**Background**

Engine builders and repair shops need a V-band clamp for the charge-air pipe of large diesel engines, after the cooler. It joins two tapered flanges on a 5 inch pipe. It is sold alone, as a spare; the flanges belong to the engine. The pipe is often within reach from one side only.

**Goals**

- Press the flange faces together with at least 15 kN, for charge air at up to 3 bar gauge.
- One person closes it from one side of the pipe, by hand or with an ordinary hand tool, with no more than 60 N of hand force at 120 mm.
- Opened, it passes over the flange rims.
- When it is open, no more than one piece is loose.
- It stays tight under engine vibration.

**Constraints**

- Flanges: 149 mm diameter; the pair is 11.1 mm wide at the rim, within 0.2 mm either way, gasket included. The tapers make 40 degrees together and run down to the pipe, 127 mm outside diameter.
- Room when closed: 135 mm radius from the pipe's axis, and 30 mm along the pipe. It may be mounted in any position.
- Mass: 350 g at most.
- Up to 100 C at the joint, with damp and oil mist.
- Volume: 20,000 a year.
- The maker is a general metal-goods firm with machining, presswork, welding, tube and wire forming, cold heading and assembly. Suppliers offer castings, forgings, mouldings, springs, standard fasteners, heat treatment and coatings.

---

**What the joint asks for**

1. *Separating force.* 3 bar over the whole 149 mm circle is 0.3 × 17,400 mm² = 5.2 kN. The 15 kN target therefore leaves about 10 kN on the gasket.

2. *Band tension.* A band at tension T presses 20 degree tapers together with T × π / tan 20° = 8.6 T without friction. On bare steel I estimate that friction takes half. At 4.3 kN the ideal force is 37 kN; about 19 kN would remain once the band is tapped round with a soft mallet, but only about 10 kN without, and the far side is often out of reach. So the grooves carry a dry-film lubricant, whose friction I take as 0.1 to 0.15. At 0.15, or 8.5 degrees, an even tension would press with 4.3 × π / tan 28.5° = 24.9 kN. Untapped, the tension falls toward the back as e^(−0.31 × angle in radians) and averages 64%, which leaves 15.9 kN. At 0.1 the same sum gives 28 kN and 71%, or 20 kN. For bare steel, at about 0.28, it gives 19 kN and 53%, or 10 kN.

3. *Torque.* If a screw closes the ring, the hand limit allows 7.2 N m. I rate the nut at 6 N m, which is 50 N at 120 mm. With a torque factor of 0.23, an M6 thread pulls 6 / (0.23 × 0.006) = 4.3 kN. That leaves out the nylon ring's drag, up to 3 N m on a new nut by ISO 2320. An M8 pulls only 3.9 kN even at 7.2 N m, and needs larger pivots, so M6 wins.

**One closing point, and a ring that opens**

4. *One screw latch.* Two half rings with a bolt at each side need access from both sides. An over-centre lever is quicker, but without an adjuster it closes to one length. A 0.2 mm change in flange width moves the groove 0.27 mm in radius, or 1.7 mm round the ring. Over some 470 mm of band that is 0.36% strain, about 700 MPa, which is past yield. A screw takes up the difference.

5. *Three stiff segments under a thin band.* The groove must be stiff, yet the ring must open. Two segments of about 170 degrees leave one gap at the back, and the strip there must bend some 27 degrees before feet at 69.8 mm radius pass a 149 mm rim. Three segments of 111.5 degrees at 114 degree pitch leave two gaps of 3.5 mm at the crown, which share the bending. With the bolt free, each arm swings out a further 10 degrees to pass the rims.

**Making the groove fit the flanges**

6. *Section.* Each segment is a hat section in 1.8 mm strip, with a 40 degree groove 10 mm wide inside the crown. The 11.1 mm rim bears 1.5 mm below the crown, so the crown stays clear. The inside bends are 1.8 mm, and the straight leg begins where the groove is 10.86 mm wide, so the narrowest pair, at 10.9 mm, just bears on it. Short feet stiffen the legs against spreading. Seated, they stand 5.1 mm clear of the pipe. Strip of 1.5 mm would see 415 MPa at the 19 kN of a bare groove, but some 610 MPa at the 28 kN that the lubricant allows, past the yield of 515. At 1.8 mm, with the lever to the rim 7% longer, it is 610 × (1.5 / 1.8)² × 1.07, or about 450 MPa.

7. *Curvature.* The segments are 1.2 mm larger in radius than their seat. The band's pull springs them onto the flanges.

**Getting 4.3 kN through the band's ends**

8. *Band.* Quarter-hard 304 strip, 21 × 1 mm, needs no coating that spot welding would burn. Each end folds back into a loop of 12.4 mm inside diameter. A central slot lets the bolt or the trunnion's stem through and leaves two straps. The narrower pair is 4.75 mm a strap. The loop has two sides, so the mean stress is 4300 / (4 × 4.75 × 1) = 226 MPa, against a yield of at least 515. Strip of 0.5 mm would reach 450 MPa before any bending.

9. *Tabs.* Four spot welds hold each tab. With half the loop's load they carry about 0.54 kN each in shear. The slot runs on into the tab as a window, so that the segment's weld beneath it goes through two sheets only.

10. *Two pivots.* The ring shrinks as the nut turns, so the bolt would bend if its ends were fixed. A sleeve and a trunnion, both 12 mm across, turn in the loops with 0.4 mm of play.

11. *Bolt and head.* The bolt has a round cross head, 9.5 × 16 mm, lying along the sleeve, so the bolt cannot turn with the nut. The T could be forged in one; I head bolt and head apart, as two plain round shapes, and butt weld them. The 6.5 mm foot gives 4300 / 33.2 = 130 MPa in the weld, below the 214 MPa in the thread.

12. *Trunnion and cap.* The trunnion is a hollow T folded from one blank. A drawn cap, pressed over its stem, holds the half shells together and is the nut's seat. The stem stands through the slot, so the trunnion cannot slide out of its loop. The closed sleeve keeps the bolt. Only the nut comes loose.

13. *Travel.* Slack, the pivots stand 67 mm apart. The groove seats after 33 turns of 1 mm, and drawing the loops' knees straight takes about 3 more. The nut has 52 turns, so 16 remain.

**Processes at 20,000 a year**

- Band: slotted and cut in a die, hooked, rolled, closed round the latch and spot welded. It needs one thickness and round slot ends.
- Segments, 60,000 a year: slit coil formed to the curved V in one die and trimmed. The legs open along the pull.
- Lubricant: an air-drying molybdenum disulphide film, sprayed into the grooves by a coating supplier. It needs no oven, which could harm the bolt's zinc.
- Sleeve: pierced, bent to a U, and closed over the cross head.
- Trunnion: blank pierced, pressed to a V with a half shell on each wing, then folded round a mandrel.
- Cap: drawn in one cup, restruck flat and pierced.
- Bolt and cross head: cold headed in 23MnB4, thread rolled, welded, hardened to class 8.8 and zinc plated as one. A stainless thread could gall.
- Bought: DIN 982 M6 nylon-insert locknut, zinc plated. Its ring grips the thread against vibration and bears 120 C.

**Assembly, latch first**

1. Fold the trunnion. Weld, harden and plate the bolt with its head.
2. Slide the sleeve down the bolt and close it over the head.
3. Lay sleeve and trunnion in the band's ends, close the loops and weld the tabs.
4. Weld in the three segments, with bolt and stem swung clear of the windows. Then cover the latch, and have the grooves sprayed and dried.
5. Spring the ring, pass the bolt through the trunnion, press on the cap and start the nut.

**Check against the brief**

- 15 kN on the faces: not shown. The sum gives 15.9 to 20 kN untapped, but 3 N m of drag in the nut would halve that. The nut must be tightened to 6 N m plus its drag, and the hand limit leaves 1.2 N m for this, so a freer locknut must be specified. Bare grooves might give only 10 kN, which even the full 7.2 N m would lift only to 12 kN, so the force rests on the lubricant. Little is in hand at a friction of 0.15; whether the film stays below that after repeated closing, in damp and oil mist, is to be tested.
- Hand force: 50 N at 120 mm without the drag; met only if that stays within 1.2 N m.
- One-side access: met, with one nut, and no tapping if the force above is reached.
- Passing the rims: met on geometry, with little to spare, when the clamp is slid along the pipe before the joint is brought together. The open mouth is under 100 mm, so the 127 mm pipe cannot enter from the side. How well the strip springs back after repeated opening is to be tested.
- Loose pieces: met, the nut only.
- Vibration: to be tested.
- Flange width, 10.9 to 11.3 mm: met at the groove's nominal size only. The 0.04 mm in hand at the narrowest pair is less than a pressed groove varies, so it needs a tighter inside bend or a narrower crown, and must be gauged.
- Room: met, in any mounting position. The bolt's tip reaches about 118 mm from the axis, and the feet are 24 mm wide.
- Mass: met at nominal thickness, about 340 g, with little to spare. Some 290 g is band and segments, so strip 3.5% too thick would reach 350 g; its thickness needs a closer limit.
- 100 C: met for the nylon, whose limit is 120 C. The force when hot isn't shown: on carbon steel flanges, 80 C of warming could cost the stainless band up to 5 × 10⁻⁶ × 80 × 193,000 × 21 = 1.6 kN. The buyer must name the flanges' material. A hotter joint needs another nut and bolt.
- Damp and oil mist: to be tested; the bolt and nut rely on their zinc.

Weak spots that stay open:

- The knees in the loops yield at about 0.6 kN. Once they are straight, the straps may see about 300 MPa at the full 4.3 kN.
- The outer leg then meets its first two welds at 17 degrees and peels them with 2.15 × sin 17° = 0.6 kN together. Weld peel needs sample tests.
- I estimate 450 MPa in the V where the rim bears, beside the latch at once and all round when the tension has evened out, at a friction of 0.1; at 0.05 the V would reach its yield. At the edge of the trunnion's hole, where folding has hardened the sheet, I estimate up to 420 MPa. Both are to be tested. If the film can run at 0.05, the segments need harder strip.

design.py (build123d, millimetres) builds the pieces and their assembly, and ends with product, the parts list, where each made piece names the folder of its shop programs. Its other words: bodies: what moves as one, the first standing still; joins: how the copies of a body hold; joints: a tree, each at 0 in the pose drawn; loops: pins that close a linkage; order: each copy with the way it comes from, and how far; show: about six seconds of the product at work; stands: false if it is held, hung or bolted down; set: formed after fitting; comes_out: pulls right out; part_of: the larger machine; limbs: a latch, tab or flap that bends as part of its piece; yearly: how many are made in a year; spec: the ratings, loads, sizes and flows of such a product; aside: pushed off its place meanwhile.

FILE: design.py
"""Three-segment V-band clamp with a T-bolt latch, drawn slack."""
from math import atan2, cos, degrees, radians, sqrt, tan

from build123d import *


# Rating: 6 N m on the nut pulls the band with about 4.3 kN. With a dry-film lubricant in the grooves, sprayed on after welding,
# that presses the flanges together with 15.9 to 20 kN, untapped.
# It is for cool joints: the nylon ring limits it to 120 C.
TORQUE = 6
FLANGE_D, FLANGE_TIP = 149, 11.1  # the 40 degree V-band flanges of a 5 inch pipe: diameter, and the pair's width there

# Band. The ring lies about z, with the latch on +y and the trunnion on +x; angles count from the latch, with the ring round.
BAND_R, BAND_W, BAND_T = 80, 21, 1  # outside radius, width, thickness
SPRUNG = 5.5  # slack, the band runs straight across the gaps between the segments, and each arm stands open by this angle
LOOP_D = 12.4  # inside a loop
LOOP_FROM, LEAD = 15.5, 2  # the angle at which the band leaves the ring, and the straight from there to the loop
KNEE_R, KNEE_AT = 3, 22.5  # the reverse bend that lays a tab on the band; the first 0.6 kN draw it straight, which takes 3 turns
TAB_TO, TAB_CLIP, TAB_GAP = 43, 2, 0.05
STEM_SLOT_W, SHANK_SLOT_W = 11.5, 8.5  # both run on into the tab, as a window for the electrode
SLOT_FROM = 1  # up to this far round a loop the strip is whole, and lies flat on the segment's crown
TAB_WELDS, TAB_WELD_PITCH = (32.5, 40), 11  # four spots a tab
SPOT_D, SPOT_RIM_D, SPOT_DEPTH = 3.5, 5, 0.15  # an electrode's dent, and the rim that it raises

# Segments: the standard V-band groove of 40 degrees. The set lies evenly about the latch, and runs 5 mm past each loop's seat.
# The band's pull springs them 1.2 mm tighter in radius, onto the flanges.
SEGMENT_T = 1.8
V_ANGLE, APEX_W, V_DEPTH, FEET_W, V_BEND_R = 40, 10, 7.4, 24, 1.8
SEGMENT_ARC, SEGMENT_PITCH = 111.5, 114
END_RAKE = 17  # the ends are cut back toward the feet
SEGMENT_WELD = 42  # one spot this far each way from a segment's middle

# Latch
PIVOT_D = 12  # the sleeve and the trunnion's barrel
PIVOT_HOLE = 8.4  # for the bolt, as pierced in the flat
SLEEVE_T, TRUNNION_T = 1.2, 1.5  # the barrel is hollow under its straps; the cross head fills the sleeve
SLEEVE_OPEN = 86  # degrees, once it is closed over the cross head
STEM_D, STEM_L, STEM_BLEND = 10.2, 21, 1.2
STEM_SEAM, BARREL_SEAM = 1.8, 0.05
CAP_T, CAP_H = 1.5, 8.5
CAP_HOLE, CAP_BEND_R = 6.6, 0.8
CAP_FIT = 0.1  # after folding, the half shells spring about 1 mm apart, and that keeps the cap on
BOLT_D, PITCH, BOLT_L, THREAD_L, TIP = 6, 1, 95.5, 62, 0.6  # ISO metric M6; its length counts from the cross head's axis
HEAD_D, HEAD_L, HEAD_R = 9.5, 16, 1.5  # the round cross head, butt welded to the shank
FOOT_D, FOOT_FROM, FOOT_TO, FOOT_TAPER, FOOT_POINT = 6.5, 3, 6, 1, 118  # the shank's swollen end; its point, in the weld
NUT_AF, NUT_H, NUT_HEX_H, COLLAR_D, COLLAR_R = 10, 8, 5.5, 9.9, 1  # DIN 982 M6
NYLON_D, NYLON_FROM, NYLON_H = 7.6, 5.9, 1.8

# The nut's travel from slack: out until it leaves the bolt, in until the loops all but meet.
# On the flanges the groove seats after 33 turns, with 20 mm between the segments' ends.
LET_OUT, TAKE_UP = 7, 52
FLEX = [-10, 13]  # degrees that each arm swings: out, with the bolt free, to pass over the flanges; in
SWING = [-14, 180]  # degrees that the freed bolt swings in its slot

LATCH_AT = 116  # the latch's place, from the top of the ring


def polar(radius, angle):
    return Vector(0, radius).rotate(Axis.Z, -angle)


def radial(radius, angle, z=0):
    """A place that faces out of the ring, with its x across the band."""
    return Plane(polar(radius, angle) + (0, 0, z), x_dir=(0, 0, 1), z_dir=polar(1, angle)).location


CROWN_R = BAND_R - BAND_T
SLEEVE_BORE = PIVOT_D - 2 * SLEEVE_T
CAP_BORE = STEM_D - CAP_FIT
FOOT_TIP = FOOT_FROM - FOOT_D / 2 / tan(radians(FOOT_POINT / 2))
SIDES = (1, 0, -1)  # the trunnion's arm, the back, the bolt's arm
SEGMENTS = {side: 180 - side * SEGMENT_PITCH for side in SIDES}
SLOT_W, SLOT_TO = {1: STEM_SLOT_W, -1: SHANK_SLOT_W}, SEGMENTS[1] - SEGMENT_WELD

# The band's middle line: back, flat, arm, lead, loop, leg, knee, tab
RING_MID, LOOP_MID, KNEE_MID = BAND_R - BAND_T / 2, (LOOP_D + BAND_T) / 2, KNEE_R + BAND_T / 2
BACK_ARC, ARM_ARC = SEGMENT_PITCH - SPRUNG, 180 - (SEGMENT_PITCH + SPRUNG) / 2 - LOOP_FROM
FLAT = 2 * RING_MID * tan(radians(SPRUNG / 2))
GAP = {side: polar(RING_MID / cos(radians(SPRUNG / 2)), 180 - side * SEGMENT_PITCH / 2) for side in SIDES}
ARM = {side: Pos(GAP[side]) * Rot(0, 0, -side * SPRUNG) * Pos(-GAP[side]) for side in SIDES}  # from the round ring to the slack one
TAB_MID = RING_MID + BAND_T + TAB_GAP
LEAD_WAY = polar(1, LOOP_FROM - 90)
LOOP_START = polar(RING_MID, LOOP_FROM) + LEAD_WAY * LEAD
LOOP = LOOP_START + polar(LOOP_MID, LOOP_FROM)  # centre of the trunnion's loop
TO_KNEE = polar(TAB_MID + KNEE_MID, KNEE_AT) - LOOP
LEG = sqrt(TO_KNEE.length**2 - (LOOP_MID + KNEE_MID) ** 2)
LEG_HEADING = degrees(atan2(TO_KNEE.X, TO_KNEE.Y) + atan2(LOOP_MID + KNEE_MID, LEG))
LOOP_WRAP, KNEE_TURN = LEG_HEADING - (LOOP_FROM - 90), LEG_HEADING - (KNEE_AT + 90)


def curled_hole(d, mid_r):
    """A round hole that is pierced flat, and flares outward when the strip is curled about z; it faces +x."""
    rim = [polar(d / 2, angle) for angle in range(0, 360, 30)]
    with BuildPart() as hole:
        for x in (mid_r / 2, mid_r + 1):
            with BuildSketch(Plane.YZ.offset(x)):
                with BuildLine():
                    Spline(*[(x * tan(p.X / mid_r), p.Y) for p in rim], periodic=True)
                make_face()
        loft()
    return hole.part


def band_half(loop, straps, tab, slot_w):
    """Half of the band, from the back of the ring: a slot parts its loop and what follows into two straps, up to the tab."""
    slot_start = SLOT_FROM + slot_w / 2
    round_end = Pos(LOOP) * Rot(0, 0, -90 - LOOP_FROM - degrees(slot_start / LOOP_MID)) * curled_hole(slot_w, LOOP_MID)
    with BuildPart() as end:
        with BuildSketch():
            trace([loop, *straps, tab], line_width=BAND_T)
        extrude(amount=BAND_W / 2, both=True)
        chamfer(end.faces().sort_by_distance(tab @ 1)[0].edges().sort_by(SortBy.LENGTH)[:2], TAB_CLIP)
        with BuildSketch():
            trace([loop.trim(slot_start / loop.length, 1), *straps], line_width=2 * BAND_T)
        extrude(amount=slot_w / 2, both=True, mode=Mode.SUBTRACT)
        add(round_end, mode=Mode.SUBTRACT)
        with Locations(Plane(tab @ 0, z_dir=(tab % 0).rotate(Axis.Z, 90))):
            Cylinder(slot_w / 2, 2 * BAND_T, mode=Mode.SUBTRACT)
    with BuildPart() as half:
        with BuildSketch():
            with BuildLine():
                back = CenterArc((0, 0), RING_MID, -90, BACK_ARC / 2)
                flat = PolarLine(back @ 1, FLAT, direction=back % 1)
                arm = JernArc(flat @ 1, flat % 1, RING_MID, ARM_ARC)
                PolarLine(arm @ 1, LEAD, direction=arm % 1)
            trace(line_width=BAND_T)
        extrude(amount=BAND_W / 2, both=True)
        add(ARM[1] * end.part)
    return half.part


def band_strip(*end):
    return band_half(*end, STEM_SLOT_W) + band_half(*end, SHANK_SLOT_W).mirror(Plane.YZ)


def make_band():
    with BuildLine():
        loop = JernArc(LOOP_START, LEAD_WAY, LOOP_MID, -LOOP_WRAP)
        leg = PolarLine(loop @ 1, LEG, direction=loop % 1)
        knee = JernArc(leg @ 1, leg % 1, KNEE_MID, KNEE_TURN)
        heel = JernArc(knee @ 1, knee % 1, TAB_MID, KNEE_AT - SLOT_TO)
        tab = JernArc(heel @ 1, heel % 1, TAB_MID, SLOT_TO - TAB_TO)
    strip = band_strip(loop, [leg, knee, heel], tab)
    nuggets = [ARM[side] * radial(BAND_R, side * angle, z * TAB_WELD_PITCH / 2) for side in SLOT_W for angle in TAB_WELDS for z in (-1, 1)]
    crown_spots = [ARM[side] * radial(BAND_R, SEGMENTS[side] + way * SEGMENT_WELD) for side in SIDES for way in (-1, 1)]
    with BuildPart() as band:
        add(strip)
        with Locations(*nuggets):
            Cylinder(SPOT_RIM_D / 2, BAND_T)
        with Locations(*crown_spots, *[spot * Pos(Z=BAND_T + TAB_GAP) for spot in nuggets]):
            Cylinder(SPOT_RIM_D / 2, 2 * SPOT_DEPTH)
            Cylinder(SPOT_D / 2, 2 * SPOT_DEPTH, mode=Mode.SUBTRACT)
    return band.part


def v_line(feet_w):
    """The middle line of the V section, as radius and place across the band."""
    slope = radians(V_ANGLE / 2)
    crown = CROWN_R - SEGMENT_T / 2
    apex = APEX_W / 2 + SEGMENT_T / 2 * tan(radians(45) - slope / 2)
    half = [(crown, apex), (crown - V_DEPTH, apex + V_DEPTH * tan(slope)), (crown - V_DEPTH, feet_w / 2)]
    with BuildLine() as line:
        FilletPolyline(*[(r, -z) for r, z in half[::-1]], *half, radius=V_BEND_R + SEGMENT_T / 2)
    return line.wire()


def v_arc(arc, feet_w):
    """An arc of the V section, centred on +x, with the seats of two spot welds in its crown."""
    section = v_line(feet_w)
    with BuildPart() as vee:
        with BuildSketch(Plane.XZ.rotated((0, 0, -arc / 2))):
            trace(section, line_width=SEGMENT_T)
        revolve(axis=Axis.Z, revolution_arc=arc)
        with Locations(*[radial(CROWN_R - SEGMENT_T, 90 + way * SEGMENT_WELD) for way in (-1, 1)]):
            Cone(SPOT_D / 2 + 2 * SPOT_DEPTH, SPOT_D / 2, 2 * SPOT_DEPTH, mode=Mode.SUBTRACT)
    return vee.part


def make_segment():
    vee = v_arc(SEGMENT_ARC, FEET_W)
    with BuildPart() as segment:
        add(vee)
        for way in (-1, 1):
            end = 90 + way * SEGMENT_ARC / 2
            split(bisect_by=Plane(polar(CROWN_R, end), z_dir=polar(1, end + way * (90 + END_RAKE))), keep=Keep.BOTTOM)
    return segment.part


def make_sleeve():
    hole = curled_hole(PIVOT_HOLE, (PIVOT_D - SLEEVE_T) / 2)
    with BuildPart() as sleeve:
        Cylinder(PIVOT_D / 2, BAND_W, 360 - SLEEVE_OPEN, rotation=(0, 0, 180 + SLEEVE_OPEN / 2), align=(None, None, Align.CENTER))
        Hole(SLEEVE_BORE / 2)
        add(hole, mode=Mode.SUBTRACT)
    return sleeve.part


def tee(inset):
    """Barrel and stem as one solid, so far under the trunnion's outside."""
    with BuildPart() as solid:
        Cylinder(PIVOT_D / 2 - inset, BAND_W, rotation=(0, 0, 180))
        with BuildSketch(Plane.YZ):
            Circle(STEM_D / 2 - inset)
        extrude(amount=STEM_L)
        fillet(solid.edges().filter_by(GeomType.BSPLINE), STEM_BLEND + inset)
        if inset < CAP_BEND_R:
            fillet(solid.edges().sort_by(Axis.X)[-1], CAP_BEND_R - inset)
    return solid.part


def seam():
    """The gap between the trunnion's half shells: shut along the barrel, open along the stem."""
    with BuildPart() as gap:
        with BuildSketch():
            Rectangle(STEM_L, BARREL_SEAM, align=(Align.MIN, Align.CENTER))
            with Locations((PIVOT_D / 2, 0)):
                SlotOverall(STEM_L, STEM_SEAM, align=(Align.MIN, Align.CENTER))
        extrude(amount=BAND_W, both=True)
    return gap.part


def make_trunnion():
    outside, inside, gap = tee(0), tee(TRUNNION_T), seam()
    hole = Rot(0, 0, 180) * curled_hole(PIVOT_HOLE, (PIVOT_D - TRUNNION_T) / 2)
    with BuildPart() as trunnion:
        add(outside)
        add([inside, gap, hole], mode=Mode.SUBTRACT)
    return trunnion.part


def make_cap():
    with BuildPart() as cap:
        Cylinder(CAP_BORE / 2 + CAP_T, CAP_H, align=(Align.CENTER, Align.CENTER, Align.MAX))
        fillet(cap.edges().sort_by(Axis.Z)[-1], CAP_BEND_R + CAP_T)
        offset(amount=-CAP_T, openings=cap.faces().sort_by(Axis.Z)[0])
        Hole(CAP_HOLE / 2)
    return cap.part


def make_t_bolt():
    with BuildPart() as bolt:
        with BuildSketch(Plane.XZ) as profile:
            Polygon((0, FOOT_TIP), (FOOT_D / 2, FOOT_FROM), (FOOT_D / 2, FOOT_TO), (BOLT_D / 2, FOOT_TO + FOOT_TAPER),
                    (BOLT_D / 2, BOLT_L), (0, BOLT_L), align=None)
            chamfer(profile.vertices().group_by(Axis.Y)[-1].sort_by(Axis.X)[-1], TIP)
        revolve(axis=Axis.Z)
    return bolt.part


def make_cross_head():
    shank = Rot(0, 90, 0) * make_t_bolt()
    with BuildPart() as head:
        Cylinder(HEAD_D / 2, HEAD_L, rotation=(0, 0, 180))
        fillet(head.edges().filter_by(GeomType.CIRCLE), HEAD_R)
        add(shank, mode=Mode.SUBTRACT)
    return head.part


def make_locknut():
    with BuildPart() as nut:
        with BuildSketch(Plane.XZ) as profile:
            Rectangle(0.75 * NUT_AF, NUT_HEX_H, align=Align.MIN)
            chamfer(profile.vertices().group_by(Axis.X)[-1], NUT_AF / 4)
            Rectangle(COLLAR_D / 2, NUT_H, align=Align.MIN)
            fillet(profile.vertices().group_by(Axis.Y)[-1].sort_by(Axis.X)[-1], COLLAR_R)
        revolve(axis=Axis.Z)
        with BuildSketch():
            RegularPolygon(NUT_AF / 2, 6, major_radius=False)
        extrude(amount=NUT_H, mode=Mode.INTERSECT)
        with Locations((0, 0, NUT_H)):
            CounterBoreHole(BOLT_D / 2, NYLON_D / 2, NUT_H - NYLON_FROM)
    return nut.part


def make_nylon_ring():
    with BuildPart() as ring:
        with BuildSketch(Plane.XY.offset(NYLON_FROM)):
            Circle(NYLON_D / 2)
            Circle(BOLT_D / 2, mode=Mode.SUBTRACT)
        extrude(amount=NYLON_H)
    return ring.part


UPRIGHT = Rot(90, 0, LATCH_AT)
RING = Pos(Z=BAND_R - (UPRIGHT * ARM[-1]).position.Z) * UPRIGHT
PIVOT = (ARM[1] * Pos(LOOP)).position
BARREL = RING * Pos(PIVOT)
SLEEVE = RING * Pos(-PIVOT.X, PIVOT.Y)
SEAT = BARREL * Pos(STEM_L + CAP_T) * Rot(0, 90, 0)  # the cap's face, on which the nut bears

if __name__ == "__main__":
    segment = make_segment()
    assembly = Compound(children=[
        RING * make_band(),  # Band-1
        *[RING * ARM[side] * Rot(0, 0, 90 - SEGMENTS[side]) * segment for side in SIDES],  # Segment
        SLEEVE * make_sleeve(),  # Sleeve-1
        SLEEVE * Rot(0, 90, 0) * make_t_bolt(),  # T-bolt-1
        SLEEVE * make_cross_head(),  # Cross head-1
        BARREL * make_trunnion(),  # Trunnion-1
        SEAT * make_cap(),  # Cap-1
        SEAT * make_locknut(),  # Locknut-1
        SEAT * make_nylon_ring(),  # Nylon ring-1
    ])

ACROSS, OUT = Vector(0, 1, 0), Plane(SEAT).z_dir  # the ring's axis; along the bolt toward its tip
STRAP = (BAND_W + STEM_SLOT_W) / 4  # the middle of a strap
OFF, TIGHT = -360 * LET_OUT / PITCH, 360 * TAKE_UP / PITCH
# On the flanges: where their tips meet the groove's legs, where the loops then stand, and the nut's angle
GRIP_R = CROWN_R - SEGMENT_T - (FLANGE_TIP - APEX_W) / 2 / tan(radians(V_ANGLE / 2))
LOOP_SEATED = polar(LOOP.length - GRIP_R + FLANGE_D / 2, 180 - LOOP.get_angle(polar(1, 180)) * GRIP_R / (FLANGE_D / 2))
SEATED = 360 * 2 * (PIVOT.X - LOOP_SEATED.X) / PITCH

# Strip to ASTM A666. Quarter hard (yield 515 MPa at least) bears the 300 MPa in the straps and the 450 MPa in the V at the rating.
# The latch's pieces are formed from annealed strip, which that work hardens. Both tempers go under one grade's name
QUARTER_HARD = {"material": "stainless steel 304", "temper": "quarter hard"}
ANNEALED = {"material": "stainless steel 304", "temper": "annealed"}
BOLT_STEEL = {"material": "bolt steel 23MnB4"}
LOCKNUT = "DIN 982 M6 nylon-insert locknut, zinc plated"

product = {
    "name": "V-band clamp",
    "yearly": 20000,
    "part_of": "diesel engine's charge-air pipe, after the cooler",
    "stands": False,
    "pieces": {
        "Band": {"folder": "band", **QUARTER_HARD, "finish": "stainless steel", "set": True},
        "Segment": {"folder": "segment", **QUARTER_HARD, "finish": "stainless steel"},
        "Sleeve": {"folder": "sleeve", **ANNEALED, "finish": "stainless steel", "set": True},
        "Trunnion": {"folder": "trunnion", **ANNEALED, "finish": "stainless steel"},
        "Cap": {"folder": "cap", **ANNEALED, "finish": "stainless steel"},
        "T-bolt": {"folder": "t_bolt", **BOLT_STEEL, "finish": "zinc steel",
                   "threads": [{"male": True, "d": BOLT_D, "pitch": PITCH, "from": [0, 0, BOLT_L - THREAD_L], "to": [0, 0, BOLT_L]}]},
        "Cross head": {"folder": "cross_head", **BOLT_STEEL, "finish": "zinc steel"},
        "Locknut": {"bought": LOCKNUT, "material": "steel", "finish": "zinc steel",
                    "threads": [{"male": False, "d": BOLT_D, "pitch": PITCH, "from": [0, 0, 0], "to": [0, 0, NYLON_FROM]}]},
        "Nylon ring": {"bought": LOCKNUT, "material": "PA6", "finish": "#1d4380 plastic"},
    },
    "bodies": {
        "ring": ["Band-1", "Segment-1", "Segment-2", "Segment-3"],
        "bolt": ["Sleeve-1", "T-bolt-1", "Cross head-1"],
        "trunnion": ["Trunnion-1", "Cap-1"],
        "nut": ["Locknut-1", "Nylon ring-1"],
    },
    # Two spot welds hold each segment's crown; the cap keeps the trunnion's half shells together.
    # The eight spot welds that join the band's tabs to the band itself are drawn as part of it
    "joins": [*[["Band-1", f"Segment-{k}", "weld"] for k in (1, 2, 3)], ["Cap-1", "Trunnion-1", "press"],
              ["T-bolt-1", "Cross head-1", "weld"]],  # a resistance butt weld, before hardening and plating
    "limbs": [
        {"name": "upper arc", "of": "Band-1", "with": ["Segment-1"], "at": (RING * Pos(GAP[1])).position, "axis": -ACROSS, "range": FLEX,
         "box": [[0, GAP[1].Y, -BAND_W], [2 * BAND_R, 2 * BAND_R, BAND_W]]},
        {"name": "lower arc", "of": "Band-1", "with": ["Segment-3"], "at": (RING * Pos(GAP[-1])).position, "axis": ACROSS, "range": FLEX,
         "box": [[-2 * BAND_R, GAP[-1].Y, -BAND_W], [0, 2 * BAND_R, BAND_W]]},
    ],
    # The nut runs down the bolt and turns on the cap; the trunnion takes the two straps of its loop along.
    "joints": [
        {"name": "bolt pivot", "type": "hinge", "on": "lower arc", "moves": "bolt", "at": SLEEVE.position, "axis": -ACROSS, "range": SWING},
        {"name": "tighten", "type": "screw", "on": "bolt", "moves": "nut", "at": SEAT.position, "axis": -OUT, "pitch": PITCH,
         "range": [OFF, TIGHT], "comes_out": True},
        {"name": "nut seat", "type": "hinge", "on": "nut", "moves": "trunnion", "at": SEAT.position, "axis": OUT},
    ],
    "loops": [{"between": ["trunnion", "upper arc"], "at": BARREL.position + ACROSS * y, "axis": ACROSS} for y in (-STRAP, STRAP)],
    "order": [
        {"group": "bolt", "steps": [{"put": ["Cross head-1"]}, {"put": ["T-bolt-1"], "from": OUT, "travel": HEAD_D},
                                    {"put": ["Sleeve-1"], "from": OUT, "travel": BOLT_L + PIVOT_D}]},
        {"put": ["Trunnion-1"]},
        {"put": ["@bolt"], "from": -OUT, "travel": BOLT_L},
        # The band's open ends go over the bolt, the trunnion follows, and both loops are closed and welded.
        {"put": ["Band-1"], "from": OUT, "travel": BOLT_L + PIVOT_D, "aside": {"Trunnion-1": OUT * 2 * BAND_R}},
        {"put": ["Segment-1", "Segment-2", "Segment-3"], "from": -ACROSS, "travel": FEET_W + 1},
        {"put": ["Cap-1"], "from": OUT, "travel": 2 * CAP_H},  # wider than the slot, it follows the closing
        {"put": ["Locknut-1", "Nylon ring-1"], "from": OUT, "travel": NUT_H + 1},
    ],
    "show": [{"move": {"tighten": SEATED}, "seconds": 3.5}, {"move": {"tighten": 0}, "seconds": 2.5}],
    "spec": {
        "size": [None, FEET_W, 168],
        "grams": 340,
        "loads": [{"joint": "tighten", "newton_metres": TORQUE}],
    },
}
